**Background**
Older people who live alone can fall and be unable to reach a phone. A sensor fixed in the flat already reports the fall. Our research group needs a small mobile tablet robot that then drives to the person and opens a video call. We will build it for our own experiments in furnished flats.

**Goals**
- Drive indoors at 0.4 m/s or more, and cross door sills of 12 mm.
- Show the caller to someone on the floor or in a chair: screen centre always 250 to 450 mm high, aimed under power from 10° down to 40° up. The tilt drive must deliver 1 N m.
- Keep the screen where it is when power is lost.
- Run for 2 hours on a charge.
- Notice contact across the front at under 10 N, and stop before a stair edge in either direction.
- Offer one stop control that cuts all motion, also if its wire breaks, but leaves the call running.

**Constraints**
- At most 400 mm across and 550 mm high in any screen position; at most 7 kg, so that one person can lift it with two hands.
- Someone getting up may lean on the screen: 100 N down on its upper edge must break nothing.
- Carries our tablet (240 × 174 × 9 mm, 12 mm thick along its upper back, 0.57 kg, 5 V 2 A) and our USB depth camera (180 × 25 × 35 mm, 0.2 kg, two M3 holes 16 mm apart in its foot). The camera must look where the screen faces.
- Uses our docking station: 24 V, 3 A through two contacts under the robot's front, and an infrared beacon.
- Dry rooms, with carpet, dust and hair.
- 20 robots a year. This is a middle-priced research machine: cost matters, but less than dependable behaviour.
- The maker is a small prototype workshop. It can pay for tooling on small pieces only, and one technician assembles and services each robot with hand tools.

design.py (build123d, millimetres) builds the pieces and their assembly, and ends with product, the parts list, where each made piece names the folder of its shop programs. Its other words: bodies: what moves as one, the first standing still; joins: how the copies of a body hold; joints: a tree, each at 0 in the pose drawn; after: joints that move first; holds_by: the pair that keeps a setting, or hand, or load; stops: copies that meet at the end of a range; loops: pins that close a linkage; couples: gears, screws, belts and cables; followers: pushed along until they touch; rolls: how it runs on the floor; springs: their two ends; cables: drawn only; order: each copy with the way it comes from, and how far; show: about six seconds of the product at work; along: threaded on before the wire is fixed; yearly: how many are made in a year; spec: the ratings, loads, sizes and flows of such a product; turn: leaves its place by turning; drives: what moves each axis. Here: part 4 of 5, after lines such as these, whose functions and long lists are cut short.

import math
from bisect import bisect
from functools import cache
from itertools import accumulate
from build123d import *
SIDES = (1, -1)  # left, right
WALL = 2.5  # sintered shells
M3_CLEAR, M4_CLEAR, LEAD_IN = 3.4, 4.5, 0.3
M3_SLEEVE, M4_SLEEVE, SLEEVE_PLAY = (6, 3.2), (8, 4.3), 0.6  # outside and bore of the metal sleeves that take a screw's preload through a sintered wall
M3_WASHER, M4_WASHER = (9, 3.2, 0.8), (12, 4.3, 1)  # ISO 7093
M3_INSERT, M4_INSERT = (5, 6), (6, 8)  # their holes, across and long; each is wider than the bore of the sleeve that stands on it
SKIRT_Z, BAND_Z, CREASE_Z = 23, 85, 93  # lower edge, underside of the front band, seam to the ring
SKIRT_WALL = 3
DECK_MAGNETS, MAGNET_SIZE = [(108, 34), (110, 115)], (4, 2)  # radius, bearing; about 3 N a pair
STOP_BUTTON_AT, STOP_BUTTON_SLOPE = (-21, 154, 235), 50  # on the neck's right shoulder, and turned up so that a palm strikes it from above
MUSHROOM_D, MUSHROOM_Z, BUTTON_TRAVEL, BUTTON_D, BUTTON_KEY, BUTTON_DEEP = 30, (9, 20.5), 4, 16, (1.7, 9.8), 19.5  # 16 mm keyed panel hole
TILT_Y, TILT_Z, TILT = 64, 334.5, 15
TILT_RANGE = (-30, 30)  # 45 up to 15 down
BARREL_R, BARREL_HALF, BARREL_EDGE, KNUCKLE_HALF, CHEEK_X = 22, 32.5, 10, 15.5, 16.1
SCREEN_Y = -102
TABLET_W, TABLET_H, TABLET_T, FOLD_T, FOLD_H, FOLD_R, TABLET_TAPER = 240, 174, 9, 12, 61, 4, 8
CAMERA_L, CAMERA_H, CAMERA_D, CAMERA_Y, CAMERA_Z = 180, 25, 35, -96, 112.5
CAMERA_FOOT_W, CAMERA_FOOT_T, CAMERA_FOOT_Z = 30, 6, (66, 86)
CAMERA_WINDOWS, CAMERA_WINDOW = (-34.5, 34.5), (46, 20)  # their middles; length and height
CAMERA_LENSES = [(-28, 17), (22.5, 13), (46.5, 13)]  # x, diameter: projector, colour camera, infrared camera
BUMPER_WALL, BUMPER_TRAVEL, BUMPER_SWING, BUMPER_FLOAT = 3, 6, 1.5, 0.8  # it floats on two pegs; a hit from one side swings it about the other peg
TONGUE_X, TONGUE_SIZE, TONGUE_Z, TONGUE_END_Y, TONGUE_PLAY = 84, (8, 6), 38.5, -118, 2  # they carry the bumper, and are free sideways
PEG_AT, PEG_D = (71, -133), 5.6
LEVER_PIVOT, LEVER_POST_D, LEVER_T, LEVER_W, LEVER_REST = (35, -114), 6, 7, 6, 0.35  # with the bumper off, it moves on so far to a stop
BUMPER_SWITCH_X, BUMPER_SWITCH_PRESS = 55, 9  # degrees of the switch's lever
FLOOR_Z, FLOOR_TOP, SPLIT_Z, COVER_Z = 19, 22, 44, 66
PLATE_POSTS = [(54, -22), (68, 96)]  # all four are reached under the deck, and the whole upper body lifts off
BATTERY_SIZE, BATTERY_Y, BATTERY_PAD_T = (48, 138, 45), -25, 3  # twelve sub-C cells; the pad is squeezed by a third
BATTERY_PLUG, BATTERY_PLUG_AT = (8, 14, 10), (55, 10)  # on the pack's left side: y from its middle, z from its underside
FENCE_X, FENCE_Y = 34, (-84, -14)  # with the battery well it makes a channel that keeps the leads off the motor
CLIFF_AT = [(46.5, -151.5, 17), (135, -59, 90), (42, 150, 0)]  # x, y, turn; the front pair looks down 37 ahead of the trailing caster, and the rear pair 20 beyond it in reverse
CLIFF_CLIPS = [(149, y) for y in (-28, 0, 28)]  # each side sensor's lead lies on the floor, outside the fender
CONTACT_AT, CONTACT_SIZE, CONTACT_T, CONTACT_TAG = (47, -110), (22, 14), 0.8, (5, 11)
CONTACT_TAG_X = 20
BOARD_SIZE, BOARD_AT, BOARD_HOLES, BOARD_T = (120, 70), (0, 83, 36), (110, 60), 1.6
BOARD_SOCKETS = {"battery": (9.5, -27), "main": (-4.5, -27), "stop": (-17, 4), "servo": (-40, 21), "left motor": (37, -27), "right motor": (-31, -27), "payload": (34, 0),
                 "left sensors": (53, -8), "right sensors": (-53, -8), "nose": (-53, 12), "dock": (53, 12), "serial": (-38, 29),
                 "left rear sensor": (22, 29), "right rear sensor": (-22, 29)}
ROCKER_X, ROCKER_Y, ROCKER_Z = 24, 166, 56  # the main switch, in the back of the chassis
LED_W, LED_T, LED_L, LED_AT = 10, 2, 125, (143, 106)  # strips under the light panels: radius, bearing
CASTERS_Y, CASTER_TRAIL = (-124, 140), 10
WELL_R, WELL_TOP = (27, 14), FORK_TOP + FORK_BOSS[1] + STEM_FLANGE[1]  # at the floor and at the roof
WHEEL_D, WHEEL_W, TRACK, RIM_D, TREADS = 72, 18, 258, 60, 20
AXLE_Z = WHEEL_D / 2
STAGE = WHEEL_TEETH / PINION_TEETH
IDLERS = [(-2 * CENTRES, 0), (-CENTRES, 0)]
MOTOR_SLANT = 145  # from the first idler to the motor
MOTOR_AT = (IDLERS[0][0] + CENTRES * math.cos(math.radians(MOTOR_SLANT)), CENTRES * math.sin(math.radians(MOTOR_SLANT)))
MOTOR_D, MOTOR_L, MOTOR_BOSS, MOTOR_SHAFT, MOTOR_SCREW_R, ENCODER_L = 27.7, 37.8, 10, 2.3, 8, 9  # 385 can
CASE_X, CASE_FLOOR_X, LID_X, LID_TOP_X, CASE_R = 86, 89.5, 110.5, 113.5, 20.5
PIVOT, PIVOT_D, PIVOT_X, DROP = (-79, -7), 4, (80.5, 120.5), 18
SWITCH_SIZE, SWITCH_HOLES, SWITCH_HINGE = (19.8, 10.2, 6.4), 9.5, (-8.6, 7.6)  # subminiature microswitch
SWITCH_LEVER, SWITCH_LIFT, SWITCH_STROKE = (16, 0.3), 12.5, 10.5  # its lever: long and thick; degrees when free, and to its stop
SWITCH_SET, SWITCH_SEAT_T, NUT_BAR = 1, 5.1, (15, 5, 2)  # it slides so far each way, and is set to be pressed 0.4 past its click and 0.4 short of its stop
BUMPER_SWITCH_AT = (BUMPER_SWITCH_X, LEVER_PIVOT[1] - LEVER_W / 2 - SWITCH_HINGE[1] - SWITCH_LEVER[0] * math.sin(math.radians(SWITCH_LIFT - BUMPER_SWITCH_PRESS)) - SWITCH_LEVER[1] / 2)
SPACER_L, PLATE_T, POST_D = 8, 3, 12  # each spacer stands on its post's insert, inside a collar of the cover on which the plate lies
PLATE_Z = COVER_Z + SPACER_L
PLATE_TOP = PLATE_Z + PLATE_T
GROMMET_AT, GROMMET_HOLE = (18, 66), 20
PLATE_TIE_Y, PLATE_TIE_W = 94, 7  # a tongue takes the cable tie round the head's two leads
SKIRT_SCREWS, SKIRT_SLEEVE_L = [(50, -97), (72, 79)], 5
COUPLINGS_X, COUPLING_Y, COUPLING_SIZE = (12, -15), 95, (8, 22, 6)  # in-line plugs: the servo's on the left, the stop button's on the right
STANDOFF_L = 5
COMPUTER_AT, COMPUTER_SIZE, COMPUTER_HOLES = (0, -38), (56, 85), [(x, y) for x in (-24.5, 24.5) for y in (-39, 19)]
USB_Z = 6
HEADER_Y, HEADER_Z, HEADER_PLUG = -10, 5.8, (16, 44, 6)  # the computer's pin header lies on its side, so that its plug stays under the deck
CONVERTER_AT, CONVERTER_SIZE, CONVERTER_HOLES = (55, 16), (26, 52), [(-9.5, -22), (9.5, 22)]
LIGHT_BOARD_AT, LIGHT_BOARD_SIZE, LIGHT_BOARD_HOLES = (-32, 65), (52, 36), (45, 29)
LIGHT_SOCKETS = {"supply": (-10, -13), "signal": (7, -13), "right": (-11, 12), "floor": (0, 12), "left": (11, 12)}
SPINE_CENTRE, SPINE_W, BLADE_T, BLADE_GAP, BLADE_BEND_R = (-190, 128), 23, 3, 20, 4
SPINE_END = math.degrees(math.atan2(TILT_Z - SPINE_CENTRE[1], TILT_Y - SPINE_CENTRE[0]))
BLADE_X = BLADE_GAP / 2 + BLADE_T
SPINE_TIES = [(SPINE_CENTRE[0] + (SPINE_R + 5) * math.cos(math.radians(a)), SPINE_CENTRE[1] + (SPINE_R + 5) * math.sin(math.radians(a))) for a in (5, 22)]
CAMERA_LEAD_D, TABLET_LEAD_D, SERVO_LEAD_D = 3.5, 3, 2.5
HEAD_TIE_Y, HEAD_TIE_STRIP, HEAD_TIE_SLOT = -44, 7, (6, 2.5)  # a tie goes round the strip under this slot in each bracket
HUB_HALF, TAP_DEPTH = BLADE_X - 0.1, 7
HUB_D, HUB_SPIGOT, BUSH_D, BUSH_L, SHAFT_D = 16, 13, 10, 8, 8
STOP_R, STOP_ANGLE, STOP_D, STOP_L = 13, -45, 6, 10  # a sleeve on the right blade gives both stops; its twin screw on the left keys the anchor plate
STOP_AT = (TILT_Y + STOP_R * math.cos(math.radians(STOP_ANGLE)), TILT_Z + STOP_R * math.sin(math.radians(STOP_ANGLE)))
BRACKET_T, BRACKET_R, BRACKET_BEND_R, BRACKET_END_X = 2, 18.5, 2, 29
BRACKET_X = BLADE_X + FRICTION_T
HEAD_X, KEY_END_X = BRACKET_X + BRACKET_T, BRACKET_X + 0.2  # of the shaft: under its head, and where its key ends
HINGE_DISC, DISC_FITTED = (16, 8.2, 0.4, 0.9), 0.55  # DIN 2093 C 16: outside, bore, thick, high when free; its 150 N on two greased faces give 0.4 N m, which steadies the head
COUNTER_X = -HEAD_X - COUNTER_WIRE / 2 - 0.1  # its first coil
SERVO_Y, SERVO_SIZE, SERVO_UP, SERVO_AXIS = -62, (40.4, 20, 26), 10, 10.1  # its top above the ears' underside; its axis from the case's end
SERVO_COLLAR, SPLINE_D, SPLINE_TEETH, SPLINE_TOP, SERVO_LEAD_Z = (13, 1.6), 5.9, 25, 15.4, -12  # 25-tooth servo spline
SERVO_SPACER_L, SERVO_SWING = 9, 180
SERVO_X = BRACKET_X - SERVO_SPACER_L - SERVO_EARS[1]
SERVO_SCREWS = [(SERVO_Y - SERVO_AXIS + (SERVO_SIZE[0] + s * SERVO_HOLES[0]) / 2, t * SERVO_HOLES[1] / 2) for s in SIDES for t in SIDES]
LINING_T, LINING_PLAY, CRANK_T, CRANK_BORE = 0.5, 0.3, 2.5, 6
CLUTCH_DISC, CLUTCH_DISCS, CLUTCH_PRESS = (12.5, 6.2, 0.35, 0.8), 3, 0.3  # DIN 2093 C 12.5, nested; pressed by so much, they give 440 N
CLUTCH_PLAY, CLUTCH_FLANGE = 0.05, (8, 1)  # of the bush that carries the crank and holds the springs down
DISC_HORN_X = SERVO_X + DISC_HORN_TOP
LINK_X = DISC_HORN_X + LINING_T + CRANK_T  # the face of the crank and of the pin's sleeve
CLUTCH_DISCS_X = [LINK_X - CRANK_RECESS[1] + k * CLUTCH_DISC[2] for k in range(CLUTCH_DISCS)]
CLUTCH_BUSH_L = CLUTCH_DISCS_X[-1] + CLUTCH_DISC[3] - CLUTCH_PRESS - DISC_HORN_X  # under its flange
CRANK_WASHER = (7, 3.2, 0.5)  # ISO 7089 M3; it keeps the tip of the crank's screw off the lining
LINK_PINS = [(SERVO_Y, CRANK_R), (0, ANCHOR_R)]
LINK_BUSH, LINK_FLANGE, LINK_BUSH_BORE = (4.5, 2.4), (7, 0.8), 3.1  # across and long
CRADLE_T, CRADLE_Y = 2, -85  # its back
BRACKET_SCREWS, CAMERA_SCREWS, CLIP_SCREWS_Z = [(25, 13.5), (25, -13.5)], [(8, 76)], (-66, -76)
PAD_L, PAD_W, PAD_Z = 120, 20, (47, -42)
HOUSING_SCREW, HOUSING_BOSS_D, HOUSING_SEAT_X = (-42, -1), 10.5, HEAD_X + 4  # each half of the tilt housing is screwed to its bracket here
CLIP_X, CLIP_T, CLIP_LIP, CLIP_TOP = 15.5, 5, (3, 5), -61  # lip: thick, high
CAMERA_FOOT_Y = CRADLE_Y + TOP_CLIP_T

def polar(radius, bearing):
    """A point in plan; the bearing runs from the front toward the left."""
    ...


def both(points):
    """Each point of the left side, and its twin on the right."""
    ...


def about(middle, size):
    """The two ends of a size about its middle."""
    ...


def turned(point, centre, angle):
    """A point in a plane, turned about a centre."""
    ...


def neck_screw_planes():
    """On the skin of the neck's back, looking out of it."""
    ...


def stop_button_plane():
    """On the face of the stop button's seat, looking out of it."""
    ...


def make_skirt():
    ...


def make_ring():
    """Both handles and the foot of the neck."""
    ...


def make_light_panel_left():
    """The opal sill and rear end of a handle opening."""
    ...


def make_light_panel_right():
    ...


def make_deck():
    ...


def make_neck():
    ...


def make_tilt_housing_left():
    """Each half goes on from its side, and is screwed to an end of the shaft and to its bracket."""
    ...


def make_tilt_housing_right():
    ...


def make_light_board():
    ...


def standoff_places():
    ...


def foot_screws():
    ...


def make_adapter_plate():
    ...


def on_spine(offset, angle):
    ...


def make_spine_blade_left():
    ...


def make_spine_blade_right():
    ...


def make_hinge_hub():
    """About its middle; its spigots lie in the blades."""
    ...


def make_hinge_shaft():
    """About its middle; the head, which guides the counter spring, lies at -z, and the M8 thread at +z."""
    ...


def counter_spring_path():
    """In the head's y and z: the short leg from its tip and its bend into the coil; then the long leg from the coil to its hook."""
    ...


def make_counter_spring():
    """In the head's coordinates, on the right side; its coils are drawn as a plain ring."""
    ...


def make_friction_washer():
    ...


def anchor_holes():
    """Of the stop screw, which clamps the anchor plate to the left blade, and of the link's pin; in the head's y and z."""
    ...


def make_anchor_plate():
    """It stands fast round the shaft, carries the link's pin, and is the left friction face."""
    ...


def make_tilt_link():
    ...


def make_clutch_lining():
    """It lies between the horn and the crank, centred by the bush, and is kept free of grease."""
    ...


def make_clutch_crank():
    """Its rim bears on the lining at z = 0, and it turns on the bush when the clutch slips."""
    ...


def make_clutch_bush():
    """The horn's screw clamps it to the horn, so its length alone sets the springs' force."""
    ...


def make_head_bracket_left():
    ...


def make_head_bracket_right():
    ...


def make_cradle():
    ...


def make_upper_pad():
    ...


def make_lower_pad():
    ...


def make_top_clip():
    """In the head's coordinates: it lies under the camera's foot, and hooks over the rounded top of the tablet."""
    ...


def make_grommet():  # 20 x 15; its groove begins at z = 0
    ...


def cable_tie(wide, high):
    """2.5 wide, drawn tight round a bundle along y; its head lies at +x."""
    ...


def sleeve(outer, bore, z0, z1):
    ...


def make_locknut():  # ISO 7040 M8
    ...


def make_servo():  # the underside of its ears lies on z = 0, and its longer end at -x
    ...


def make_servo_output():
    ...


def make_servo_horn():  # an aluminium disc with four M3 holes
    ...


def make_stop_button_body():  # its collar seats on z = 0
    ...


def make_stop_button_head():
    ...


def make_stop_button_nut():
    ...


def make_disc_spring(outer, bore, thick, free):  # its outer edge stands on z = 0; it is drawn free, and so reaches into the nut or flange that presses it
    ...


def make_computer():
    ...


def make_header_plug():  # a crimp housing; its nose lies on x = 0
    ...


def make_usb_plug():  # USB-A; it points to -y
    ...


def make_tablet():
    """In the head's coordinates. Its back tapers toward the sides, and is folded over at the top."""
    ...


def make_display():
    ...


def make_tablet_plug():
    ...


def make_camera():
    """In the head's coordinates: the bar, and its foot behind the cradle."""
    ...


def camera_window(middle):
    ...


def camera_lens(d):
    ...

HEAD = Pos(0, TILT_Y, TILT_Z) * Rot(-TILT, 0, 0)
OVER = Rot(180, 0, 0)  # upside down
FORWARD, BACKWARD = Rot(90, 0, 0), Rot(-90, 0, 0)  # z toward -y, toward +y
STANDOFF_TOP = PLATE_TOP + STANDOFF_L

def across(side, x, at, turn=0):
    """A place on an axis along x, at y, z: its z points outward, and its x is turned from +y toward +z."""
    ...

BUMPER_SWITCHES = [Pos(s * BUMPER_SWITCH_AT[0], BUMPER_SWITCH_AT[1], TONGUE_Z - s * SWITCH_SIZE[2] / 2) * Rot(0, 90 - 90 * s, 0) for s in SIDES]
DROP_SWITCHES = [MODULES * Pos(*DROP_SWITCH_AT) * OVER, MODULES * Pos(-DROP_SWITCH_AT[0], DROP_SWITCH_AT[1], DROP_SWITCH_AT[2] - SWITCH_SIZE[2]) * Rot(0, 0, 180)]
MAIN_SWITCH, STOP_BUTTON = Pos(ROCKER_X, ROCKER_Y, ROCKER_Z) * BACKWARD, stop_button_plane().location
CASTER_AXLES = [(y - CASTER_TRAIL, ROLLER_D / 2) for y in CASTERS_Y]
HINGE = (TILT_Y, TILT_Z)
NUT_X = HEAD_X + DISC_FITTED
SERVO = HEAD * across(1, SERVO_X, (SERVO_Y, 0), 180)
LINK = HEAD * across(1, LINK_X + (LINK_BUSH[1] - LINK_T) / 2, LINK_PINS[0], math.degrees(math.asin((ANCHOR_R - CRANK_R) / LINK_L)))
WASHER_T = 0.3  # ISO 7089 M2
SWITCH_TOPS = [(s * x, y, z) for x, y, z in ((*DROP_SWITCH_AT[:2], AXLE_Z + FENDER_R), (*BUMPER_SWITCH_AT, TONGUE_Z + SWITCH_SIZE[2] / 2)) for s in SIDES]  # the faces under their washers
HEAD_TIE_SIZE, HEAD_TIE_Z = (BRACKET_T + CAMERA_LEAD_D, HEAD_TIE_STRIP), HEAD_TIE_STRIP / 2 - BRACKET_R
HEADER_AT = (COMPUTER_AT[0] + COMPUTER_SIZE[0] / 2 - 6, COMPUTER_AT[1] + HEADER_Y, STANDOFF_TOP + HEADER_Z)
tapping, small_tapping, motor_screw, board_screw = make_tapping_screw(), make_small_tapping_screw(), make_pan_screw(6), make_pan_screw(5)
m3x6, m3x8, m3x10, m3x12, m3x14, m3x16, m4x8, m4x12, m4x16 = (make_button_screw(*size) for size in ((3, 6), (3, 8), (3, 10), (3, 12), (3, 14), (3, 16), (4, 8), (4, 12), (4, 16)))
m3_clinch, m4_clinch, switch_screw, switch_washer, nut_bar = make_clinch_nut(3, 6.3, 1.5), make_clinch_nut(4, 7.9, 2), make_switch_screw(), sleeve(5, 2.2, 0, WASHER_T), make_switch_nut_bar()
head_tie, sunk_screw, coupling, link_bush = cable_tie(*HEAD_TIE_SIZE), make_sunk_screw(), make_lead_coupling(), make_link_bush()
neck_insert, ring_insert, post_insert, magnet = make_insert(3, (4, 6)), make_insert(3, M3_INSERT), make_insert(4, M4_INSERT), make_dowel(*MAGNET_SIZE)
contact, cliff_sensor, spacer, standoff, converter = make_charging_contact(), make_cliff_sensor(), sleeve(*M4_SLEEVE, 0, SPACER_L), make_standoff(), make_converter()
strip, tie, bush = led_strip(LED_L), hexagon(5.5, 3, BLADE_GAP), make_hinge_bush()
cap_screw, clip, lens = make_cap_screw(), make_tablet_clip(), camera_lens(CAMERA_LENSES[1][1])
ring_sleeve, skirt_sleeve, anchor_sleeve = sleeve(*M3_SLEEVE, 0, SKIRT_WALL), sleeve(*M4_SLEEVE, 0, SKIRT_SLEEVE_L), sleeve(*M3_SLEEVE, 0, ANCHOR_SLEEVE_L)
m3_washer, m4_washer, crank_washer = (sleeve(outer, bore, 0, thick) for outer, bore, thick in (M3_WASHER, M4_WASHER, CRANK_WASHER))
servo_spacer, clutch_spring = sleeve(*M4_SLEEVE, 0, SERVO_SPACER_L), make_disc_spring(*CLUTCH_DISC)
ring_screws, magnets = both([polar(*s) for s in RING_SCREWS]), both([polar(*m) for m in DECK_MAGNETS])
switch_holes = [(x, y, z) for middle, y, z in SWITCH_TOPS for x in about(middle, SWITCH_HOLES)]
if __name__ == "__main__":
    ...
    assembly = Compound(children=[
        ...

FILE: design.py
        *[Pos(x, y, z - SWITCH_SEAT_T - SWITCH_SIZE[2] - NUT_BAR[2]) * nut_bar for x, y, z in SWITCH_TOPS],  # Switch nut bar
        *[Pos(*p) * switch_washer for p in switch_holes],  # Switch washer
        *[Pos(x, y, z + WASHER_T) * switch_screw for x, y, z in switch_holes],  # Switch screw with thread lock
        *[Pos(*p, COVER_Z) * spacer for p in both(PLATE_POSTS)],  # Plate spacer
        Pos(0, 0, PLATE_Z) * make_adapter_plate(),  # Adapter plate-1
        *[Pos(*p, PLATE_Z) * OVER * m4_clinch for p in both(SKIRT_SCREWS) + foot_screws()],  # Plate nut
        Pos(*GROMMET_AT, PLATE_Z) * make_grommet(),  # Grommet-1
        *[Pos(*p, PLATE_TOP) * m4x16 for p in both(PLATE_POSTS)],  # Plate screw with thread lock
        *[Pos(*p, PLATE_TOP) * standoff for p in standoff_places()],  # Standoff
        *[Pos(*p, STANDOFF_TOP + BOARD_T) * board_screw for p in standoff_places()],  # Standoff screw with thread lock
        Pos(*COMPUTER_AT, STANDOFF_TOP) * make_computer(),  # Computer-1
        Pos(1, COMPUTER_AT[1] + COMPUTER_SIZE[1] / 2 + 2, STANDOFF_TOP + USB_Z) * make_usb_plug(),  # Camera plug-1
        Pos(*HEADER_AT) * make_header_plug(),  # Header plug-1
        Pos(*CONVERTER_AT, STANDOFF_TOP) * converter,  # Converter 5 V-1
        Pos(-CONVERTER_AT[0], CONVERTER_AT[1], STANDOFF_TOP) * converter,  # Converter 12 V-1
        Pos(*LIGHT_BOARD_AT, STANDOFF_TOP) * make_light_board(),  # Light board-1
        *[Pos(x, COUPLING_Y, PLATE_TOP) * Rot(0, 0, 90 - 90 * s) * coupling for x, s in zip(COUPLINGS_X, SIDES)],  # Lead coupling
        Pos() * make_spine_blade_left(),  # Spine blade left-1
        Pos() * make_spine_blade_right(),  # Spine blade right-1
        *[Pos(*p, PLATE_TOP + BLADE_T) * m4x8 for p in foot_screws()],  # Foot screw with thread lock
        *[across(1, -BLADE_GAP / 2, at) * tie for at in SPINE_TIES],  # Spine tie
        *[across(s, BLADE_X, at) * m3x8 for s in SIDES for at in SPINE_TIES],  # Tie screw with thread lock
        Pos(0, PLATE_TIE_Y, PLATE_Z + (PLATE_T + CAMERA_LEAD_D) / 2) * cable_tie(PLATE_TIE_W, PLATE_T + CAMERA_LEAD_D),  # Plate cable tie-1
        across(1, 0, HINGE) * make_hinge_hub(),  # Hinge hub-1
        *[across(s, HUB_HALF - LEAD_IN - BUSH_L, HINGE) * bush for s in SIDES],  # Hinge bush
        across(-1, BLADE_X, HINGE, STOP_ANGLE) * make_friction_washer(),  # Friction washer-1
        across(1, BLADE_X, HINGE, -TILT) * make_anchor_plate(),  # Anchor plate-1
        *[across(-s, -BLADE_GAP / 2, STOP_AT) * m3_clinch for s in SIDES],  # Stop nut
        across(-1, BLADE_X, STOP_AT) * sleeve(*M3_SLEEVE, 0, STOP_L),  # Stop sleeve-1
        *[HEAD * across(1, BRACKET_X, at) * anchor_sleeve for at in anchor_holes()],  # Anchor sleeve
        *[across(s, x, STOP_AT) * m3x16 for s, x in zip(SIDES, (LINK_X, BLADE_X + STOP_L))],  # Stop screw with thread lock
        Pos() * make_skirt(),  # Skirt-1
        *[Pos(*p, PLATE_TOP) * skirt_sleeve for p in both(SKIRT_SCREWS)],  # Skirt sleeve
        *[Pos(*p, PLATE_TOP + SKIRT_SLEEVE_L) * m4_washer for p in both(SKIRT_SCREWS)],  # Skirt washer
        *[Pos(*p, PLATE_TOP + SKIRT_SLEEVE_L + M4_WASHER[2]) * m4x12 for p in both(SKIRT_SCREWS)],  # Skirt screw with thread lock
        *[Pos(*polar(LED_AT[0], s * LED_AT[1]), CREASE_Z) * Rot(0, 0, s * LED_AT[1]) * strip for s in SIDES],  # LED strip
        Pos() * make_ring(),  # Ring-1
        *[Pos(*p, CREASE_Z) * OVER * ring_insert for p in ring_screws],  # Ring insert
        *[Pos(*p, CREASE_Z) * OVER * ring_sleeve for p in ring_screws],  # Ring sleeve
        *[Pos(*p, CREASE_Z - SKIRT_WALL) * OVER * m3_washer for p in ring_screws],  # Ring washer
        *[Pos(*p, CREASE_Z - SKIRT_WALL - M3_WASHER[2]) * OVER * m3x10 for p in ring_screws],  # Ring screw with thread lock
        Pos() * make_light_panel_left(),  # Light panel left-1
        Pos() * make_light_panel_right(),  # Light panel right-1
        Pos() * make_deck(),  # Deck-1

        *[Pos(*p, CREASE_Z - MAGNET_SIZE[1]) * magnet for p in magnets],  # Skirt magnet
        *[Pos(*p, CREASE_Z) * magnet for p in magnets],  # Deck magnet
        Pos() * make_neck(),  # Neck-1
        *[place.offset(-3.4).location * neck_insert for place in neck_screw_planes()],  # Neck insert
        *[place.offset(-0.6).location * m3x8 for place in neck_screw_planes()],  # Neck screw with thread lock
        STOP_BUTTON * make_stop_button_body(),  # Stop button-1
        STOP_BUTTON * make_stop_button_head(),  # Stop button head-1
        STOP_BUTTON * Pos(0, 0, -WALL) * make_stop_button_nut(),  # Stop button nut-1
        HEAD * make_tilt_housing_left(),  # Tilt housing left-1
        HEAD * make_tilt_housing_right(),  # Tilt housing right-1
        *[HEAD * across(s, HOUSING_SEAT_X, HOUSING_SCREW) * m3x6 for s in SIDES],  # Housing screw with thread lock
        HEAD * make_head_bracket_left(),  # Head bracket left-1
        HEAD * make_head_bracket_right(),  # Head bracket right-1
        HEAD * across(1, 0, (0, 0)) * make_hinge_shaft(),  # Hinge shaft-1
        HEAD * across(1, HEAD_X, (0, 0)) * make_disc_spring(*HINGE_DISC),  # Disc spring-1
        HEAD * across(1, NUT_X, (0, 0)) * make_locknut(),  # Hinge locknut-1
        HEAD * make_counter_spring(),  # Counter spring-1
        SERVO * make_servo(),  # Tilt servo-1
        SERVO * make_servo_output(),  # Servo output-1
        SERVO * make_servo_horn(),  # Servo horn-1
        HEAD * across(1, DISC_HORN_X, (SERVO_Y, 0)) * make_clutch_lining(),  # Clutch lining-1
        HEAD * across(1, DISC_HORN_X + LINING_T, (SERVO_Y, 0)) * make_clutch_crank(),  # Clutch crank-1
        *[HEAD * across(1, x, (SERVO_Y, 0)) * clutch_spring for x in CLUTCH_DISCS_X],  # Clutch disc spring
        HEAD * across(1, DISC_HORN_X, (SERVO_Y, 0)) * make_clutch_bush(),  # Clutch bush-1
        HEAD * across(1, DISC_HORN_X + CLUTCH_BUSH_L + CLUTCH_FLANGE[1], (SERVO_Y, 0)) * m3x10,  # Horn screw with thread lock-1
        *[HEAD * across(1, BRACKET_X - SERVO_SPACER_L, at) * servo_spacer for at in SERVO_SCREWS],  # Servo spacer
        *[HEAD * across(-1, -SERVO_X, at) * m4x16 for at in SERVO_SCREWS],  # Servo screw with nylon patch
        LINK * make_tilt_link(),  # Tilt link-1
        *[HEAD * across(1, LINK_X, at) * link_bush for at in LINK_PINS],  # Link bush
        HEAD * across(1, LINK_X + LINK_BUSH[1] + LINK_FLANGE[1], LINK_PINS[0]) * crank_washer,  # Crank washer-1
        HEAD * across(1, LINK_X + LINK_BUSH[1] + LINK_FLANGE[1] + CRANK_WASHER[2], LINK_PINS[0]) * m3x6,  # Crank screw with thread lock-1
        HEAD * across(1, LINK_X + LINK_BUSH[1] + LINK_FLANGE[1], LINK_PINS[1]) * m3x14,  # Anchor screw with thread lock-1
        *[HEAD * Pos(s * (HEAD_X - HEAD_TIE_SIZE[0] / 2), HEAD_TIE_Y, HEAD_TIE_Z) * Rot(0, 90 - 90 * s, 0) * head_tie for s in SIDES],  # Head cable tie
        *[HEAD * across(s, BARREL_HALF - 0.09, (0, 0)) * cap_screw for s in SIDES],  # Cap screw with thread lock
        HEAD * Pos(0, CRADLE_Y, 0) * FORWARD * make_cradle(),  # Cradle-1
        *[HEAD * Pos(x, CRADLE_Y - CRADLE_T, z) * FORWARD * m3_clinch for x, z in both(BRACKET_SCREWS + CAMERA_SCREWS)],  # Cradle nut
        *[HEAD * Pos(x, CRADLE_Y + BRACKET_T, z) * BACKWARD * m3x6 for x, z in both(BRACKET_SCREWS)],  # Bracket screw with thread lock
        HEAD * Pos(0, CRADLE_Y - CRADLE_T, PAD_Z[0]) * FORWARD * make_upper_pad(),  # Upper pad-1
        HEAD * Pos(0, CRADLE_Y - CRADLE_T, PAD_Z[1]) * FORWARD * make_lower_pad(),  # Lower pad-1
        *[HEAD * across(1, s * CLIP_X - CLIP_T / 2, (0, 0)) * clip for s in SIDES],  # Tablet clip
        *[HEAD * Pos(s * CLIP_X, CRADLE_Y, z) * BACKWARD * m3x6 for s in SIDES for z in CLIP_SCREWS_Z],  # Clip screw with thread lock
        HEAD * make_top_clip(),  # Top clip-1
        HEAD * make_tablet(),  # Tablet-1
        HEAD * Pos(0, SCREEN_Y, 0) * make_display(),  # Tablet display-1
        HEAD * Pos(0, SCREEN_Y + TABLET_T / 2, -TABLET_H / 2) * make_tablet_plug(),  # Tablet plug-1
        HEAD * make_camera(),  # Depth camera-1
        HEAD * Pos(CAMERA_WINDOWS[0], CAMERA_Y + 2, CAMERA_Z) * FORWARD * camera_window(CAMERA_WINDOWS[0]),  # Projector window-1
        HEAD * Pos(CAMERA_WINDOWS[1], CAMERA_Y + 2, CAMERA_Z) * FORWARD * camera_window(CAMERA_WINDOWS[1]),  # Camera window-1
        HEAD * Pos(CAMERA_LENSES[0][0], CAMERA_Y + 2, CAMERA_Z) * FORWARD * camera_lens(CAMERA_LENSES[0][1]),  # Projector lens-1
        *[HEAD * Pos(x, CAMERA_Y + 2, CAMERA_Z) * FORWARD * lens for x, _ in CAMERA_LENSES[1:]],  # Camera lens
        *[HEAD * Pos(x, CAMERA_FOOT_Y + CAMERA_FOOT_T, z) * BACKWARD * m3x12 for x, z in both(CAMERA_SCREWS)],  # Camera screw with nylon patch
    ])


# ======================================================================== product
def copies(name, last, first=1):
    return [f"{name}-{k}" for k in range(first, last + 1)]


def own(name, k, each=1):
    """The copies of a piece on the left (k = 0) or on the right (k = 1)."""
    return copies(name, (k + 1) * each, k * each + 1)


def made(name, material, finish, **more):
    return {name: {"folder": name.lower().replace(" ", "_"), "material": material, "finish": finish, **more}}


def unit(bought, material, finish, grams, **more):
    return {"bought": bought, "material": material, "finish": finish, "grams": grams, **more}


def thread(d, pitch, start, end, male=False):
    return {"male": male, "d": d, "pitch": pitch, "from": list(start), "to": list(end)}


def put(what, way=None, travel=None, **more):
    return {"put": [what] if isinstance(what, str) else what, **({"from": list(way), "travel": travel} if way else {}), **more}


def in_head(point):
    return list((HEAD * Pos(*point)).position)


def head_way(way):
    return [way[0], *turned(way[1:], (0, 0), -TILT)]


def lead(d, finish, *points):
    """A cable through points (x, y, z) on the base, or (body, x, y, z); it leaves each toward the middle of its neighbours."""
    named = [(p[0], Vector(*p[1:])) if isinstance(p[0], str) else ("base", Vector(*p)) for p in points]
    legs = [(b[1] - a[1]).normalized() for a, b in zip(named, named[1:])]
    ways = [legs[0], *((a + b).normalized() for a, b in zip(legs, legs[1:])), legs[-1]]
    return {"d": d, "finish": finish, "through": [[body, [round(v, 2) for v in at], [round(v, 3) for v in way]] for (body, at), way in zip(named, ways)]}


def cores(d, side, ends, *points, finishes=("red plastic", "black plastic"), row=(1, 0, 0), twist=0):
    """Wires side by side, toward that side at their start, and twisted by so many degrees on their way; they spread to the pitch of the terminals at each of the ends, the last along a row."""
    bodies, spots = [p[0] if isinstance(p[0], str) else "base" for p in points], [Vector(*p[-3:]) for p in points]
    beside, sides = Vector(*side), []
    for before, after in zip([spots[0], *spots], [*spots[1:], spots[-1]]):
        way = (after - before).normalized()
        if 0 < len(sides) < len(spots) - 1:
            beside = beside.rotate(Axis((0, 0, 0), way), twist / (len(spots) - 2))
        sides.append(beside := (beside - way * beside.dot(way)).normalized())
    pitches = [ends[0], *[d + 0.1] * (len(points) - 2), ends[1]]
    sides[-1] = Vector(*row) * math.copysign(1, beside.dot(Vector(*row))) if ends[1] > d + 0.1 else beside
    return [lead(d, finish, *[(body, *(at + way * pitch * (k - (len(finishes) - 1) / 2))) for body, at, way, pitch in zip(bodies, spots, sides, pitches)]) for k, finish in enumerate(finishes)]


def head(*points):
    return [("head", *in_head(p)) for p in points]


def socket(name, beside=0):
    """The last two points of a lead, down into a socket of the base board."""
    x, y = BOARD_AT[0] + BOARD_SOCKETS[name][0], BOARD_AT[1] + BOARD_SOCKETS[name][1]
    x, y = (x, y + beside) if abs(x) > 45 else (x + beside, y)
    return [(x, y, BOARD_AT[2] + 11), (x, y, BOARD_AT[2] + BOARD_T + 1)]


def light_socket(name, beside=0):
    x, y = LIGHT_BOARD_AT[0] + LIGHT_SOCKETS[name][0] + beside, LIGHT_BOARD_AT[1] + LIGHT_SOCKETS[name][1]
    return [(x, y, STANDOFF_TOP + 5), (x, y, STANDOFF_TOP + BOARD_T + 1)]


def on_plate(side, d):
    """Through the tie on the plate."""
    return [(side * (PLATE_TIE_W - d) / 2, PLATE_TIE_Y + step, PLATE_TOP + d / 2 + rise) for step, rise in ((-7, 0.3), (0, 0), (7, 0.3))]


def to_the_head(x, d, lift=0):
    """Up between the blades, past the hub, out of the knuckle's window, and through the tie on the bracket of its side."""
    side, z = math.copysign(1, x), HEAD_TIE_Z + lift
    tied = side * (BRACKET_X - d / 2)
    spine = [(x, *on_spine(offset, angle)) for offset, angle in ((-9, -6), (-5, -1), (-5, 10), (-5, 22), (-1, 33), (-11, SPINE_END - 0.9))]
    return spine + head((tied - side * 1.5, HEAD_TIE_Y + 8, z + 0.5), (tied, HEAD_TIE_Y, z))


def in_channel(z):
    """Between the left wall of the battery well and its fence."""
    return [(FENCE_X - 3.5, y, z) for y in (FENCE_Y[0] + 2, sum(FENCE_Y) / 2, FENCE_Y[1] + 1)]


def side_leads(k):
    s, name = SIDES[k], HANDS[k]
    at = lambda *points: [(s * x, y, z) for x, y, z in points]
    plug = turned((MOTOR_AT[0] - 11.5, AXLE_Z + MOTOR_AT[1]), (MOTOR_AT[0], AXLE_Z + MOTOR_AT[1]), MOTOR_SLANT)
    pole = lambda n: socket(f"{name} sensors", s * 2 * (n - 3.5))  # 5 V, front cliff, side cliff, bumper, drop, ground
    slack = at((42, -20, 37), (44, 10, 37), (56, 30, 38), (72, 20, 42), (71, 0, 47), (56, -4, 52), (45, 14, 59), (39, 42, 61))  # the module comes out as far as its plugs
    clipped = [(x, y + step, FLOOR_TOP + 1.2) for x, y in CLIFF_CLIPS for step in (-6, 6)]
    return [
        *cores(1.6, (-1, 0, 0), (2, 2.5), (f"{name} arm", s * 44, *plug), *at((43.5, -38, 37)), *slack, *socket(f"{name} motor", -3.75), finishes=THREE),  # red on pole 1, black on pole 2
        *cores(1.2, X, (8.8, 2), *at((92.1, -44, 67.7), (92, -35, 66), (87, -25, 62), (74, -17, 60), (77, 12, 57), (72, 42, 58), (57, 72, 57)), pole(6)[0], pole(5.5)[1], row=Y),
        *cores(1.2, X, (8.8, 4), *at((BUMPER_SWITCH_X - 3.6, BUMPER_SWITCH_AT[1] - 9.3, TONGUE_Z), (50, -138.5, 43), (48, -134, 49), (45, -110, 51), (34, -94, 49), *in_channel(48), (36.5, 2, 49), (39, 26, 52), (48, 66, 57)), pole(4.5)[0], pole(5)[1], row=Y),
        lead(1.6, "white plastic", *at((*CLIFF_AT[0][:2], 32), (45, -148, 39), (42, -140, 51), (44, -122, 57), (44, -107, 57), (34, -94, 55), *in_channel(54), (36, 2, 55), (37, 26, 56), (50, 60, 60)), *pole(2)),
        lead(1.6, "white plastic", *at((*CLIFF_AT[1][:2], 32), (136, -58.5, 37), (140.5, -56, 40.5), (146, -52, 38), (149, -43, 25), *clipped, (149, 40, 24), (146, 50, 30), (132, 63, 44), (105, 68, 54), (64, 73, 57)), *pole(3)),
        lead(1.6, "white plastic", *at((*CLIFF_AT[2][:2], 32), (42, 146, 39), (39, 134, 50), (31, 121, 54)), *socket(f"{name} rear sensor")),
    ]


def from_contact(side):
    """From the tag of a charging contact back through the channel."""
    tag = (CONTACT_AT[0] + CONTACT_TAG_X + CONTACT_T / 2, CONTACT_AT[1], FLOOR_Z - CONTACT_T + CONTACT_TAG[1])
    return [(side * x, y, z) for x, y, z in (tag, (63, -105, 31), (50, -98, 33), (35, -92, 38), *in_channel(40), (36, 2, 42), (39, 24, 46))]


HANDS, ENDS = ("left", "right"), ("front", "rear")
X, Y, Z, BELOW = (1, 0, 0), (0, 1, 0), (0, 0, 1), (0, 0, -1)
THREE = ("red plastic", "black plastic", "white plastic")  # plus, minus, and the lead of a thermistor or an encoder
WHITE, GREY, BLACK = "#f1f0ea paint", "#8a8d8f plastic", "black plastic"
MOTOR = "small brushed DC motor 385, 12 V, 9500 rpm, with knurled shaft, Hall encoder and suppression capacitors"
MICROSWITCH = "lever microswitch 19.8 x 10.2 x 6.4, 125 V 5 A, 0.5 N, solder terminals"
ROCKER = "snap-in rocker switch 21 x 15, cut-out 19.2 x 13, on-off, 10 A"
STOP = "emergency stop button 16 mm with short body, 30 mm head, twist release, 1 NC, 3 A"
TILT_SERVO = "hobby servo low profile 60 g, digital, metal gears, two ball bearings, 180 deg, 7.4 V 3 A, 2.5 N m, with aluminium disc horn"
TABLET = "tablet computer 9.4 inch with loudspeakers, microphone and front camera, 5 V 2 A"
CAMERA = "USB depth camera 180 x 25 x 35 with two microphones, 5 V 2.25 W"
RECEIVER = "all-round infrared dock receiver, 38 kHz, 5 V"
STEM_BEARING = "flanged ball bearing F686-2Z, 6 x 13 x 5, flange 15"


def module_bodies(k):
    name = HANDS[k]
    return {
        f"{name} arm": [f"Gear case {name}-1", f"Gear lid {name}-1", *own("Lid screw", k, 3), *own("Wheel motor", k), *own("Motor encoder", k), *own("Motor screw with thread lock", k, 2), *own("Idler pin", k, 2), *own("Bearing outer ring", k, 2)],
        f"{name} rotor": own("Motor shaft", k) + own("Motor pinion", k),
        f"{name} first idler": [own("Gear wheel", k, 3)[0], own("Idler pinion", k, 2)[0]],
        f"{name} second idler": [own("Gear wheel", k, 3)[1], own("Idler pinion", k, 2)[1]],
        f"{name} wheel": [own("Gear wheel", k, 3)[2], *own("Axle", k), *own("Bearing inner ring", k, 2), *own("Wheel hub", k), *own("Tyre", k), *own("Wheel washer", k), *own("Wheel screw with thread lock", k)],
        f"{name} drop switch": own("Drop switch lever", k),
        f"{name} lever": own("Bumper lever", k),
        f"{name} bumper switch": own("Bumper switch lever", k),
    }


def hinge(name, on, at, axis, moves=None, **more):
    return {"name": name, "type": "hinge", "on": on, "moves": moves or name, "at": list(at), "axis": list(axis), **more}


def module_joints(k):
    s, name = SIDES[k], HANDS[k]
    at = lambda point, x=100: (s * x, point[0], AXLE_Z + point[1])
    switch = lambda place: (place * Pos(*SWITCH_HINGE, SWITCH_SIZE[2] / 2)).position
    return [
        hinge(f"{name} drop", "base", at(PIVOT), (-1, 0, 0), f"{name} arm", range=[0, DROP], lifted=True),
        hinge(f"{name} wheel", f"{name} arm", at((0, 0), TRACK / 2), X),
        hinge(f"{name} second idler", f"{name} arm", at(IDLERS[1]), X),
        hinge(f"{name} first idler", f"{name} arm", at(IDLERS[0]), X),
        hinge(f"{name} rotor", f"{name} arm", at(MOTOR_AT, CASE_X), X),
        hinge(f"{name} drop switch", "base", switch(DROP_SWITCHES[k]), (0, 0, s), range=[0, SWITCH_STROKE]),
        hinge(f"{name} lever", "base", (s * LEVER_PIVOT[0], LEVER_PIVOT[1], TONGUE_Z), (0, 0, s), range=[-0.5, 7.2]),
        hinge(f"{name} bumper switch", "base", switch(BUMPER_SWITCHES[k]), (0, 0, -s), range=[-BUMPER_SWITCH_PRESS, SWITCH_STROKE - BUMPER_SWITCH_PRESS]),
    ]


def module_couples(k):
    name, gears, pinions = HANDS[k], own("Gear wheel", k, 3), own("Motor pinion", k) + own("Idler pinion", k, 2)
    shafts = [f"{name} {shaft}" for shaft in ("rotor", "first idler", "second idler", "wheel")]
    return [{"follows": shafts[n], "drive": shafts[n + 1], "ratio": -STAGE, "between": [pinions[n], gears[n]]} for n in (2, 1, 0)]


def module_joins(k):
    name, gears = HANDS[k], own("Gear wheel", k, 3)
    case, (axle,), outer = f"Gear case {name}-1", own("Axle", k), own("Bearing outer ring", k, 2)
    pressed = [*zip(gears, own("Idler pinion", k, 2) + [axle]), own("Motor pinion", k) + own("Motor shaft", k), (outer[0], case), (outer[1], f"Gear lid {name}-1"), (own("Pivot pin", k)[0], f"Module housing {name}-1"), (*own("Wheel hub", k), axle)]
    pressed += [(pin, case) for pin in own("Idler pin", k, 2)]
    pressed += [(ring, axle) for ring in own("Bearing inner ring", k, 2)]  # a light transition fit, drawn size on size; shoulders hold the rings
    return [[*pair, "press"] for pair in pressed] + [[*own("Tyre", k), *own("Wheel hub", k), "glue"]]


def module_steps(k):
    name, out, inward = HANDS[k], (SIDES[k], 0, 0), (-SIDES[k], 0, 0)
    gears, pinions = own("Gear wheel", k, 3), own("Idler pinion", k, 2)
    bearing = lambda n: [own("Bearing outer ring", k, 2)[n], own("Bearing inner ring", k, 2)[n]]
    return [
        *[{"group": f"{name} idler {n + 1}", "steps": [put(pinions[n]), put(gears[n], inward, 10)]} for n in (0, 1)],
        {"group": f"{name} axle", "steps": [put(own("Axle", k)), put(gears[2], out, 35)]},
        {"group": f"{name} wheel", "steps": [put(own("Wheel hub", k)), put(own("Tyre", k), inward, 25)]},
        {"group": f"{name} lid", "steps": [put(f"Gear lid {name}-1"), put(bearing(1), inward, 10)]},
        {"group": f"{name} arm", "steps": [  # axle, lid and wheel are pressed against an anvil that reaches through the floor of the case, so no force passes the balls
            put(f"Gear case {name}-1"), put(bearing(0), out, 30), put(own("Idler pin", k, 2), out, 35),
            put(own("Wheel motor", k) + own("Motor shaft", k) + own("Motor encoder", k), inward, 25), put(own("Motor screw with thread lock", k, 2), out, 35), put(own("Motor pinion", k), out, 30),
            put(f"@{name} idler 1", out, 30), put(f"@{name} idler 2", out, 25), put(f"@{name} axle", out, 30),
            put(f"@{name} lid", out, 35), put(own("Lid screw", k, 3), out, 15), put(f"@{name} wheel", out, 20), put(own("Wheel washer", k), out, 8), put(own("Wheel screw with thread lock", k), out, 15)]},
        {"group": f"{name} module", "steps": [
            put(f"Module housing {name}-1"), put(own("Drop switch", k) + own("Drop switch lever", k), BELOW, 55), put(own("Switch nut bar", k), BELOW, 55),
            put(own("Switch washer", k, 2), Z, 5), put(own("Switch screw with thread lock", k, 2), Z, 18),
            put(f"@{name} arm", BELOW, 60), put(own("Pivot pin", k), out, 45), put(own("Suspension spring", k), Z, 15)]},
    ]


def stem_bearing(n):
    return [f"Stem bearing {ring} ring-{n}" for ring in ("outer", "inner")]


def swing(angle):
    """A shell leaves by turning about the centre of the spine's arc."""
    return {"at": [0, *SPINE_CENTRE], "axis": list(X), "angle": angle}


CAMERA_COPIES = ["Depth camera-1", "Projector window-1", "Camera window-1", "Projector lens-1", *copies("Camera lens", 2)]
HEAD_FRONT, HEAD_BACK, HEAD_UP, HEAD_DOWN = head_way((0, -1, 0)), head_way(Y), head_way(Z), head_way(BELOW)
PACK_POLES = ((BATTERY_SIZE[0] + BATTERY_PLUG[0]) / 2, BATTERY_Y + BATTERY_PLUG_AT[0], FLOOR_Z + BATTERY_PLUG_AT[1] + BATTERY_PLUG[2])  # the leads lie in a loop, and let the pack down clear of the floor
HEADER_POLES = (HEADER_AT[0] + HEADER_PLUG[0], HEADER_AT[2])  # x, z
ROCKER_TABS = (ROCKER_Y - 20, ROCKER_Z)
BUTTON_TABS, BUTTON_WAY = tuple(stop_button_plane().offset(-BUTTON_DEEP).origin), list(stop_button_plane().z_dir)
COUPLING_ENDS = [(y, PLATE_TOP + COUPLING_SIZE[2] / 2) for y in sorted(about(COUPLING_Y, COUPLING_SIZE[1]) + about(COUPLING_Y, COUPLING_SIZE[1] + 2))]  # y, z of a lead's straight run through it
NECK_WAYS = [list(place.z_dir) for place in neck_screw_planes()]
BUMPER_SWUNG = round(PEG_AT[0] * math.sin(math.radians(BUMPER_SWING)), 1)  # its middle goes back so far as it swings about one peg
COUNTER_TIPS = in_head((COUNTER_X, *counter_spring_path()[0])), in_head((1 - BRACKET_X, *counter_spring_path()[-1]))

product = {
    "name": "Assistive mobile tablet robot",
    "yearly": 20,  # a pilot lot
    "pieces": {
        **{name: entry for name in ("Skirt", "Ring", "Neck", "Tilt housing left", "Tilt housing right", "Bumper", "Chassis cover") for entry in made(name, "PA12", WHITE).values()},
        **made("Deck", "PA12", "#44484e paint"),
        **made("Light panel left", "PA12", "#dcecff plastic"),
        **made("Light panel right", "PA12", "#dcecff plastic"),
        **{name: entry for name in ("Chassis tub", "Bumper lever", "Caster fork", "Wheel hub") for entry in made(name, "PA12", GREY).values()},
        **{name: entry for part in ("Module housing", "Gear case", "Gear lid") for hand in HANDS for name, entry in made(f"{part} {hand}", "PA12", GREY).items()},
        **made("Bumper strip", "PA12", BLACK),
        **made("Top clip", "PA12", BLACK),
        **made("Bottom cover", "acetal (POM)", BLACK),
        **made("Tyre", "rubber NR", "black rubber"),
        **made("Gear wheel", "acetal (POM)", "white plastic"),
        **made("Roller", "acetal (POM)", "white plastic"),
        **made("Idler pinion", "brass C360", "brass"),
        **made("Motor pinion", "PA6", "white plastic"),
        **made("Axle", "stainless steel 303", "stainless steel"),
        **made("Caster stem", "stainless steel 303", "stainless steel"),
        **made("Roller pin", "stainless steel 303", "stainless steel"),
        **made("Pivot pin", "stainless steel 303", "stainless steel"),
        **made("Switch nut bar", "stainless steel 304", "stainless steel"),
        **made("Hinge shaft", "stainless steel 303", "stainless steel"),
        **made("Hinge hub", "aluminium 6061-T6", "aluminium"),
        **made("Suspension spring", "spring steel", "steel"),
        **made("Counter spring", "spring steel", "steel"),
        **made("Bumper spring", "stainless steel 304", "stainless steel"),
        **made("Charging contact", "brass C260", "nickel"),
        **made("Adapter plate", "aluminium 5052-H32", "aluminium"),
        **made("Spine blade left", "aluminium 5052-H32", "aluminium"),
        **made("Spine blade right", "aluminium 5052-H32", "aluminium"),
        **made("Cradle", "aluminium 5052-H32", "black anodised aluminium"),
        **made("Head bracket left", "stainless steel 304", "stainless steel"),
        **made("Head bracket right", "stainless steel 304", "stainless steel"),
        **made("Tablet clip", "stainless steel 304", "stainless steel"),
        **made("Friction washer", "phenolic laminate", "brown plastic"),
        **made("Anchor plate", "phosphor bronze", "bronze"),
        **made("Tilt link", "stainless steel 304", "stainless steel"),
        **made("Link bush", "brass C360", "brass"),
        **made("Clutch lining", "phenolic laminate", "brown plastic"),
        **made("Clutch crank", "stainless steel 303", "stainless steel"),
        **made("Clutch bush", "brass C360", "brass"),
        **{name: entry for name in ("Battery pad", "Upper pad", "Lower pad") for entry in made(name, "foam", "black foam").values()},
        **made("Base board", "FR4", "green"),
        **made("Light board", "FR4", "green"),
        **{f"{place} screw": {"bought": "TAPPING 2.9x9.5"} for place in ("Cover", "Contact", "Base board", "Module")},
        **{f"{place} screw": unit("countersunk tapping screw ISO 7050, 2.9 x 9.5", "steel", "zinc steel", 0.4, threads=[thread(2.9, -1.1, (0, 0, -1.5), (0, 0, -9.5), male=True)]) for place in ("Bottom", "Strip")},
        "Lid screw": {"bought": "TAPPING 2.2x11"},
        **{f"{place} screw with thread lock": {"bought": "ISO7380 M3x8"} for place in ("Tie", "Neck")},
        **{f"{place} screw with thread lock": {"bought": "ISO7380 M3x6"} for place in ("Bracket", "Clip", "Wheel", "Housing", "Crank")},
        **{f"{place} screw with thread lock": {"bought": "ISO7380 M3x10"} for place in ("Ring", "Horn")},
        "Anchor screw with thread lock": {"bought": "ISO7380 M3x14"},
        "Servo screw with nylon patch": {"bought": "ISO7380 M4x16"},
        "Stop screw with thread lock": {"bought": "ISO7380 M3x16"},
        "Camera screw with nylon patch": {"bought": "ISO7380 M3x12"},  # liquid thread lock would crack the camera's foot
        "Foot screw with thread lock": {"bought": "ISO7380 M4x8"},
        "Skirt screw with thread lock": {"bought": "ISO7380 M4x12"},
        "Plate screw with thread lock": {"bought": "ISO7380 M4x16"},
        "Switch screw with thread lock": {"bought": "ISO4762 M2x14"},
        "Switch washer": {"bought": "ISO7089 M2"},
        "Crank washer": {"bought": "ISO7089 M3"},
        "Plate nut": {"bought": "CLINCH M4"},
        "Cradle nut": {"bought": "CLINCH M3"},
        "Stop nut": {"bought": "CLINCH M3"},
        "Cap screw with thread lock": {"bought": "ISO10642 M3x8", "finish": "stainless steel"},
        "Motor screw with thread lock": {"bought": "ISO7045 M2.5x6"},
        "Standoff screw with thread lock": {"bought": "ISO7045 M2.5x5"},
        "Ring insert": unit("brass heat-set insert M3 x 6, for a hole of 5, knurl 5.6", "brass", "brass", 0.6, threads=[thread(3, 0.5, (0, 0, 0), (0, 0, -M3_INSERT[1]))]),
        "Neck insert": {"bought": "INSERT M3x6"},
        "Post insert": unit("brass heat-set insert M4 x 8, for a hole of 6, knurl 6.4", "brass", "brass", 1.1, threads=[thread(4, 0.7, (0, 0, 0), (0, 0, -M4_INSERT[1]))]),
        "Idler pin": {"bought": "ISO2338 3x26"},
        "Stop sleeve": unit("stainless steel round spacer M3 x 10, plain, outside 6", "stainless steel", "stainless steel", 1.6),
        "Anchor sleeve": unit("stainless steel round spacer M3 x 8, plain, outside 6", "stainless steel", "stainless steel", 1.3),
        "Ring sleeve": unit("aluminium round spacer M3 x 3, plain, outside 6", "aluminium", "aluminium", 0.16),
        "Skirt sleeve": unit("aluminium round spacer M4 x 5, plain, outside 8", "aluminium", "aluminium", 0.5),
        **{f"{place} washer": unit("large or penny washer ISO7093 M3, 9 x 0.8, zinc steel", "steel", "zinc steel", 0.35) for place in ("Wheel", "Ring")},
        "Skirt washer": unit("large or penny washer ISO7093 M4, 12 x 1, zinc steel", "steel", "zinc steel", 0.8),
        "Grommet": unit("rubber grommet for a 20 mm hole, 20 x 15, 3 mm panel", "rubber", "black rubber", 2.2, flexible=True),
        **{f"{place} cable tie": unit("cable tie 2.5 x 100, nylon, 80 N", "pa66", "white plastic", 0.3, flexible=True) for place in ("Plate", "Head")},
        "Stem clip": {"bought": "DIN6799 5"},
        "Stem bearing outer ring": unit(STEM_BEARING, "bearing steel", "steel", 2.2),
        "Stem bearing inner ring": unit(STEM_BEARING, "bearing steel", "steel", 0.8),
        "Hinge locknut": {"bought": "ISO7040 M8"},
        "Skirt magnet": {"bought": "MAGNET 4x2"},
        "Deck magnet": {"bought": "MAGNET 4x2"},
        "Bearing outer ring": {"bought": "BEARING 686"},
        "Bearing inner ring": {"bought": "BEARING 686"},
        "Hinge bush": unit("wrapped composite bush 8 x 10 x 8", "mild steel strip with sintered bronze and PTFE lining", "tin-plated steel", 1.7),
        "Disc spring": unit("disc spring DIN 2093 C, 16 x 8.2 x 0.4, 154 N", "spring steel 51CrV4", "phosphated, dark grey", 0.47, flexible=True),
        "Clutch disc spring": unit("disc spring DIN 2093 C, 12.5 x 6.2 x 0.35, 151 N", "spring steel 51CrV4", "phosphated, dark grey", 0.25, flexible=True),
        "Plate spacer": unit("aluminium round spacer M4 x 8, plain, outside 8", "aluminium", "aluminium", 0.8),
        "Servo spacer": unit("aluminium round spacer M4 x 9, plain, outside 8", "aluminium", "aluminium", 0.9),
        "Spine tie": unit("brass spacer M3 x 20, tapped through, 5.5 across flats", "brass", "brass", 3.5, threads=[thread(3, 0.5, (0, 0, end), (0, 0, BLADE_GAP / 2)) for end in (0, BLADE_GAP)]),
        "Standoff": unit("brass board spacer M2.5 x 5 with a stud of 3, 5 across flats", "brass", "brass", 0.9, threads=[thread(2.5, 0.45, (0, 0, STANDOFF_L), (0, 0, 1)), thread(2.5, 0.45, (0, 0, 0), (0, 0, -PLATE_T), male=True)]),

        "Wheel motor": unit(MOTOR, "steel", "zinc steel", 75, threads=[thread(2.5, 0.45, (x, 0, 0), (x, 0, -3)) for x in about(0, 2 * MOTOR_SCREW_R)]),
        "Motor shaft": unit(MOTOR, "steel", "steel", 4),
        "Motor encoder": unit(MOTOR, "FR4", "green plastic", 3),
        **{name: unit(MICROSWITCH, "pbt", BLACK, 1.6) for name in ("Drop switch", "Bumper switch")},
        **{f"{name} lever": unit(MICROSWITCH, "stainless steel 301", "stainless steel", 0.15) for name in ("Drop switch", "Bumper switch")},
        "Main switch": unit(ROCKER, "pa66", BLACK, 3),
        "Main switch rocker": unit(ROCKER, "pa66", BLACK, 1),
        "Stop button": unit(STOP, "pa6", BLACK, 7, threads=[thread(BUTTON_D, 1, (0, 0, -10), (0, 0, -1), male=True)]),
        "Stop button head": unit(STOP, "pa6", "red plastic", 6),
        "Stop button nut": unit(STOP, "pa6", "grey plastic", 0.5, threads=[thread(BUTTON_D, 1, (0, 0, -4), (0, 0, 0))]),
        "Tilt servo": unit(TILT_SERVO, "pa6, glass-filled", BLACK, 58),
        "Servo output": unit(TILT_SERVO, "steel", "steel", 2, threads=[thread(3, 0.5, (0, 0, SPLINE_TOP), (0, 0, SPLINE_TOP - 6))]),
        "Servo horn": unit(TILT_SERVO, "aluminium", "aluminium", 3.2),
        "Lead coupling": unit("keyed in-line plug and socket, three poles, 2.5 pitch, 3 A, self-adhesive", "pa66", BLACK, 1.5),
        "Battery": unit("NiMH battery pack 14.4 V 4.5 Ah with thermistor, thermal cut-out and resettable fuse", "steel cells in a PVC sleeve", "#b8d86a plastic", 800),
        "Cliff sensor": unit("infrared reflex cliff sensor 20 x 10 x 10, 5 V, analogue", "pc", BLACK, 3),
        "Dock receiver lens": unit(RECEIVER, "pc", "#3a3a40 plastic", 2),
        "Dock receiver cap": unit(RECEIVER, "abs", "white plastic", 0.7),
        "LED strip": unit("self-adhesive LED strip 10 x 125, 12 V 1.5 W, blue-white", "polyimide", "white plastic", 3),
        "Floor light strip": unit("self-adhesive LED strip 10 x 100, 12 V 1.2 W, blue", "polyimide", "white plastic", 2.5),
        "Computer": unit("single-board computer 85 x 56 with wireless network and heat sink, 5 V 5 W", "FR4", "green plastic", 60),
        "Converter 5 V": unit("step-down converter module, 9 to 36 V in, 5 V 5 A out", "FR4", "blue plastic", 22),
        "Converter 12 V": unit("step-up/down converter module, 9 to 36 V in, 12 V 1 A out", "FR4", "blue plastic", 20),
        "Tablet": unit(TABLET, "aluminium and plastic", "#17181a plastic", 520),
        "Tablet display": unit(TABLET, "glass", "#97a39c plastic", 50),
        "Tablet plug": unit("tablet dock plug, moulded on a 3 mm charging lead, 5 V 2 A", "pvc", BLACK, 6),
        "Camera plug": unit("USB plug, USB-A, moulded on a 3.5 mm cable, 2 A", "pvc", BLACK, 7),
        "Header plug": unit("keyed crimp housing, two rows, 2.54 pitch, 3 A a pole", "pbt", BLACK, 3),
        "Depth camera": unit(CAMERA, "abs", "#222226 plastic", 200),
        "Projector window": unit(CAMERA, "pc", "#17181a plastic", 0.6),
        "Camera window": unit(CAMERA, "pc", "#47566a plastic", 0.6),
        "Projector lens": unit(CAMERA, "glass", "#1f8f9c plastic", 0.7),
        "Camera lens": unit(CAMERA, "glass", "#2b3642 plastic", 0.4),
    },
    "bodies": {
        "base": ["Chassis tub-1"],
        **module_bodies(0),
        **module_bodies(1),
        "bumper": ["Bumper-1", "Bumper strip-1", *copies("Strip screw", 6), "Dock receiver lens-1", "Dock receiver cap-1"],
        **{f"{end} swivel": [*own("Caster fork", k), *own("Caster stem", k), *own("Stem bearing inner ring", k, 2), *own("Stem clip", k), *own("Roller pin", k)] for k, end in enumerate(ENDS)},
        **{f"{end} roller": own("Roller", k) for k, end in enumerate(ENDS)},
        "main rocker": ["Main switch rocker-1"],
        "stop button": ["Stop button head-1"],
        "horn": ["Servo output-1", "Servo horn-1", "Horn screw with thread lock-1", "Clutch bush-1", "Clutch lining-1", *copies("Clutch disc spring", CLUTCH_DISCS)],
        "crank": ["Clutch crank-1", "Link bush-1", "Crank washer-1", "Crank screw with thread lock-1"],
        "link": ["Tilt link-1"],
        "head": ["Head bracket left-1", "Head bracket right-1", "Hinge shaft-1", "Disc spring-1", "Hinge locknut-1", "Tilt servo-1", *copies("Servo spacer", 4), *copies("Servo screw with nylon patch", 4),
                 "Tilt housing left-1", "Tilt housing right-1", *copies("Housing screw with thread lock", 2), *copies("Cap screw with thread lock", 2),
                 "Cradle-1", *copies("Cradle nut", 6), *copies("Bracket screw with thread lock", 4), *copies("Head cable tie", 2), "Upper pad-1", "Lower pad-1", *copies("Tablet clip", 2), *copies("Clip screw with thread lock", 4),
                 "Top clip-1", "Tablet-1", "Tablet display-1", "Tablet plug-1", *CAMERA_COPIES, *copies("Camera screw with nylon patch", 2)],
    },
    "joins": [
        *module_joins(0),
        *module_joins(1),
        # the brass inserts are melted in, not pressed cold
        *[[insert, host, "press"] for name, count, host in (("Post insert", 4, "Chassis tub-1"), ("Ring insert", 6, "Ring-1"), ("Neck insert", 2, "Ring-1")) for insert in copies(name, count)],
        # the bushes come oversize, and the nuts clinch themselves; both are drawn at the size of their holes
        *[[piece, host, "press"] for name, count, host in (("Hinge bush", 2, "Hinge hub-1"), ("Plate nut", 8, "Adapter plate-1"), ("Cradle nut", 6, "Cradle-1")) for piece in copies(name, count)],
        *[[f"Stop nut-{k + 1}", f"Spine blade {hand}-1", "press"] for k, hand in enumerate(HANDS)],
        *[[f"{pin}-{n}", f"Caster fork-{n}", "press"] for pin in ("Caster stem", "Roller pin") for n in (1, 2)],
        *[[ring, "Chassis tub-1", "press"] for ring in copies("Stem bearing outer ring", 4)],
        *[[ring, f"Caster stem-{k + 1}", "press"] for k in (0, 1) for ring in own("Stem bearing inner ring", k, 2)],  # a light transition fit, drawn size on size
        *[[sensor, "Chassis tub-1", "snap"] for sensor in copies("Cliff sensor", 6)],
        ["Main switch-1", "Chassis tub-1", "snap"],
        ["Grommet-1", "Adapter plate-1", "snap"],
        ["Plate cable tie-1", "Adapter plate-1", "tie"],
        *[[f"Head cable tie-{k + 1}", f"Head bracket {hand}-1", "tie"] for k, hand in enumerate(HANDS)],
        *[[f"Stem clip-{n}", f"Caster stem-{n}", "snap"] for n in (1, 2)],
        # the three plugs are held by their sockets' springs, and pull out by hand
        ["Tablet plug-1", "Tablet-1", "press"],
        ["Camera plug-1", "Computer-1", "press"],
        ["Header plug-1", "Computer-1", "press"],
        *[[magnet, f"{host}-1", "glue"] for host in ("Skirt", "Deck") for magnet in copies(f"{host} magnet", 4)],
        *[[*pair, "magnet"] for pair in zip(copies("Deck magnet", 4), copies("Skirt magnet", 4))],
        ["Dock receiver lens-1", "Bumper-1", "glue"],
        # pads, couplings and light strips stick by their own adhesive backs, and peel off
        *[[f"{pad} pad-1", piece, "glue"] for pad in ("Upper", "Lower") for piece in ("Cradle-1", "Tablet-1")],
        ["Battery pad-1", "Chassis cover-1", "glue"],
        *[[coupling, "Adapter plate-1", "glue"] for coupling in copies("Lead coupling", 2)],
        *[[strip, "Skirt-1", "glue"] for strip in copies("LED strip", 2)],
        ["Floor light strip-1", "Chassis tub-1", "glue"],
    ],
    "joints": [
        *module_joints(0),
        *module_joints(1),
        hinge("tilt", "base", (0, *HINGE), X, "head", range=list(TILT_RANGE), holds_by=["Friction washer-1", "Head bracket right-1"]),
        hinge("horn", "head", in_head((DISC_HORN_X, SERVO_Y, 0)), X, range=list(about(0, SERVO_SWING))),
        hinge("clutch", "horn", in_head((DISC_HORN_X + LINING_T + CRANK_T / 2, SERVO_Y, 0)), X, "crank", holds_by=["Clutch lining-1", "Clutch crank-1"]),
        hinge("link", "crank", in_head((LINK_X + LINK_BUSH[1] / 2, *LINK_PINS[0])), X),
        {"name": "bumper", "type": "turn-slide", "on": "base", "moves": "bumper", "at": [0, PEG_AT[1], TONGUE_Z], "axis": list(Y), "about": list(Z),
         "range": {"slide": [0, BUMPER_TRAVEL], "turn": [-BUMPER_SWING, BUMPER_SWING]}, "after": {"bumper.slide": BUMPER_SWUNG}},
        *[hinge(f"{end} swivel", "base", (0, y, WELL_TOP), Z) for end, y in zip(ENDS, CASTERS_Y)],
        *[hinge(f"{end} roller", f"{end} swivel", (0, *at), X) for end, at in zip(ENDS, CASTER_AXLES)],
        hinge("main rocker", "base", (ROCKER_X, ROCKER_Y + 1, ROCKER_Z), Z, range=[0, 20], holds_by=["Main switch rocker-1", "Main switch-1"]),
        {"name": "stop button", "type": "slide", "on": "base", "moves": "stop button", "at": list(STOP_BUTTON_AT), "axis": [-v for v in BUTTON_WAY], "range": [0, BUTTON_TRAVEL], "holds_by": ["Stop button head-1", "Stop button-1"]},
    ],
    "loops": [{"between": ["link", "base"], "at": in_head((LINK_X + LINK_BUSH[1] / 2, *LINK_PINS[1])), "axis": list(X)}],
    "stops": [
        *[{"joint": f"{hand} drop", "at": at, "between": [f"Gear case {hand}-1", f"Module housing {hand}-1"]} for hand in HANDS for at in (0, DROP)],
        *[{"joint": "tilt", "at": at, "between": ["Head bracket right-1", "Stop sleeve-1"]} for at in TILT_RANGE],
        *[{"joint": "bumper.slide", "at": at, "between": [piece, "Chassis tub-1"]} for at, piece in ((0, "Bumper strip-1"), (BUMPER_TRAVEL, "Bumper-1"))],
    ],
    "couples": module_couples(0) + module_couples(1),
    "followers": [{"joint": f"{hand} {joint}", "between": [f"{piece}-{k + 1}", pusher.format(hand=hand, n=k + 1)], "toward": -1} for k, hand in enumerate(HANDS)
                  for joint, piece, pusher in (("lever", "Bumper lever", "Bumper-1"), ("bumper switch", "Bumper switch lever", "Bumper lever-{n}"), ("drop switch", "Drop switch lever", "Gear case {hand}-1"))],
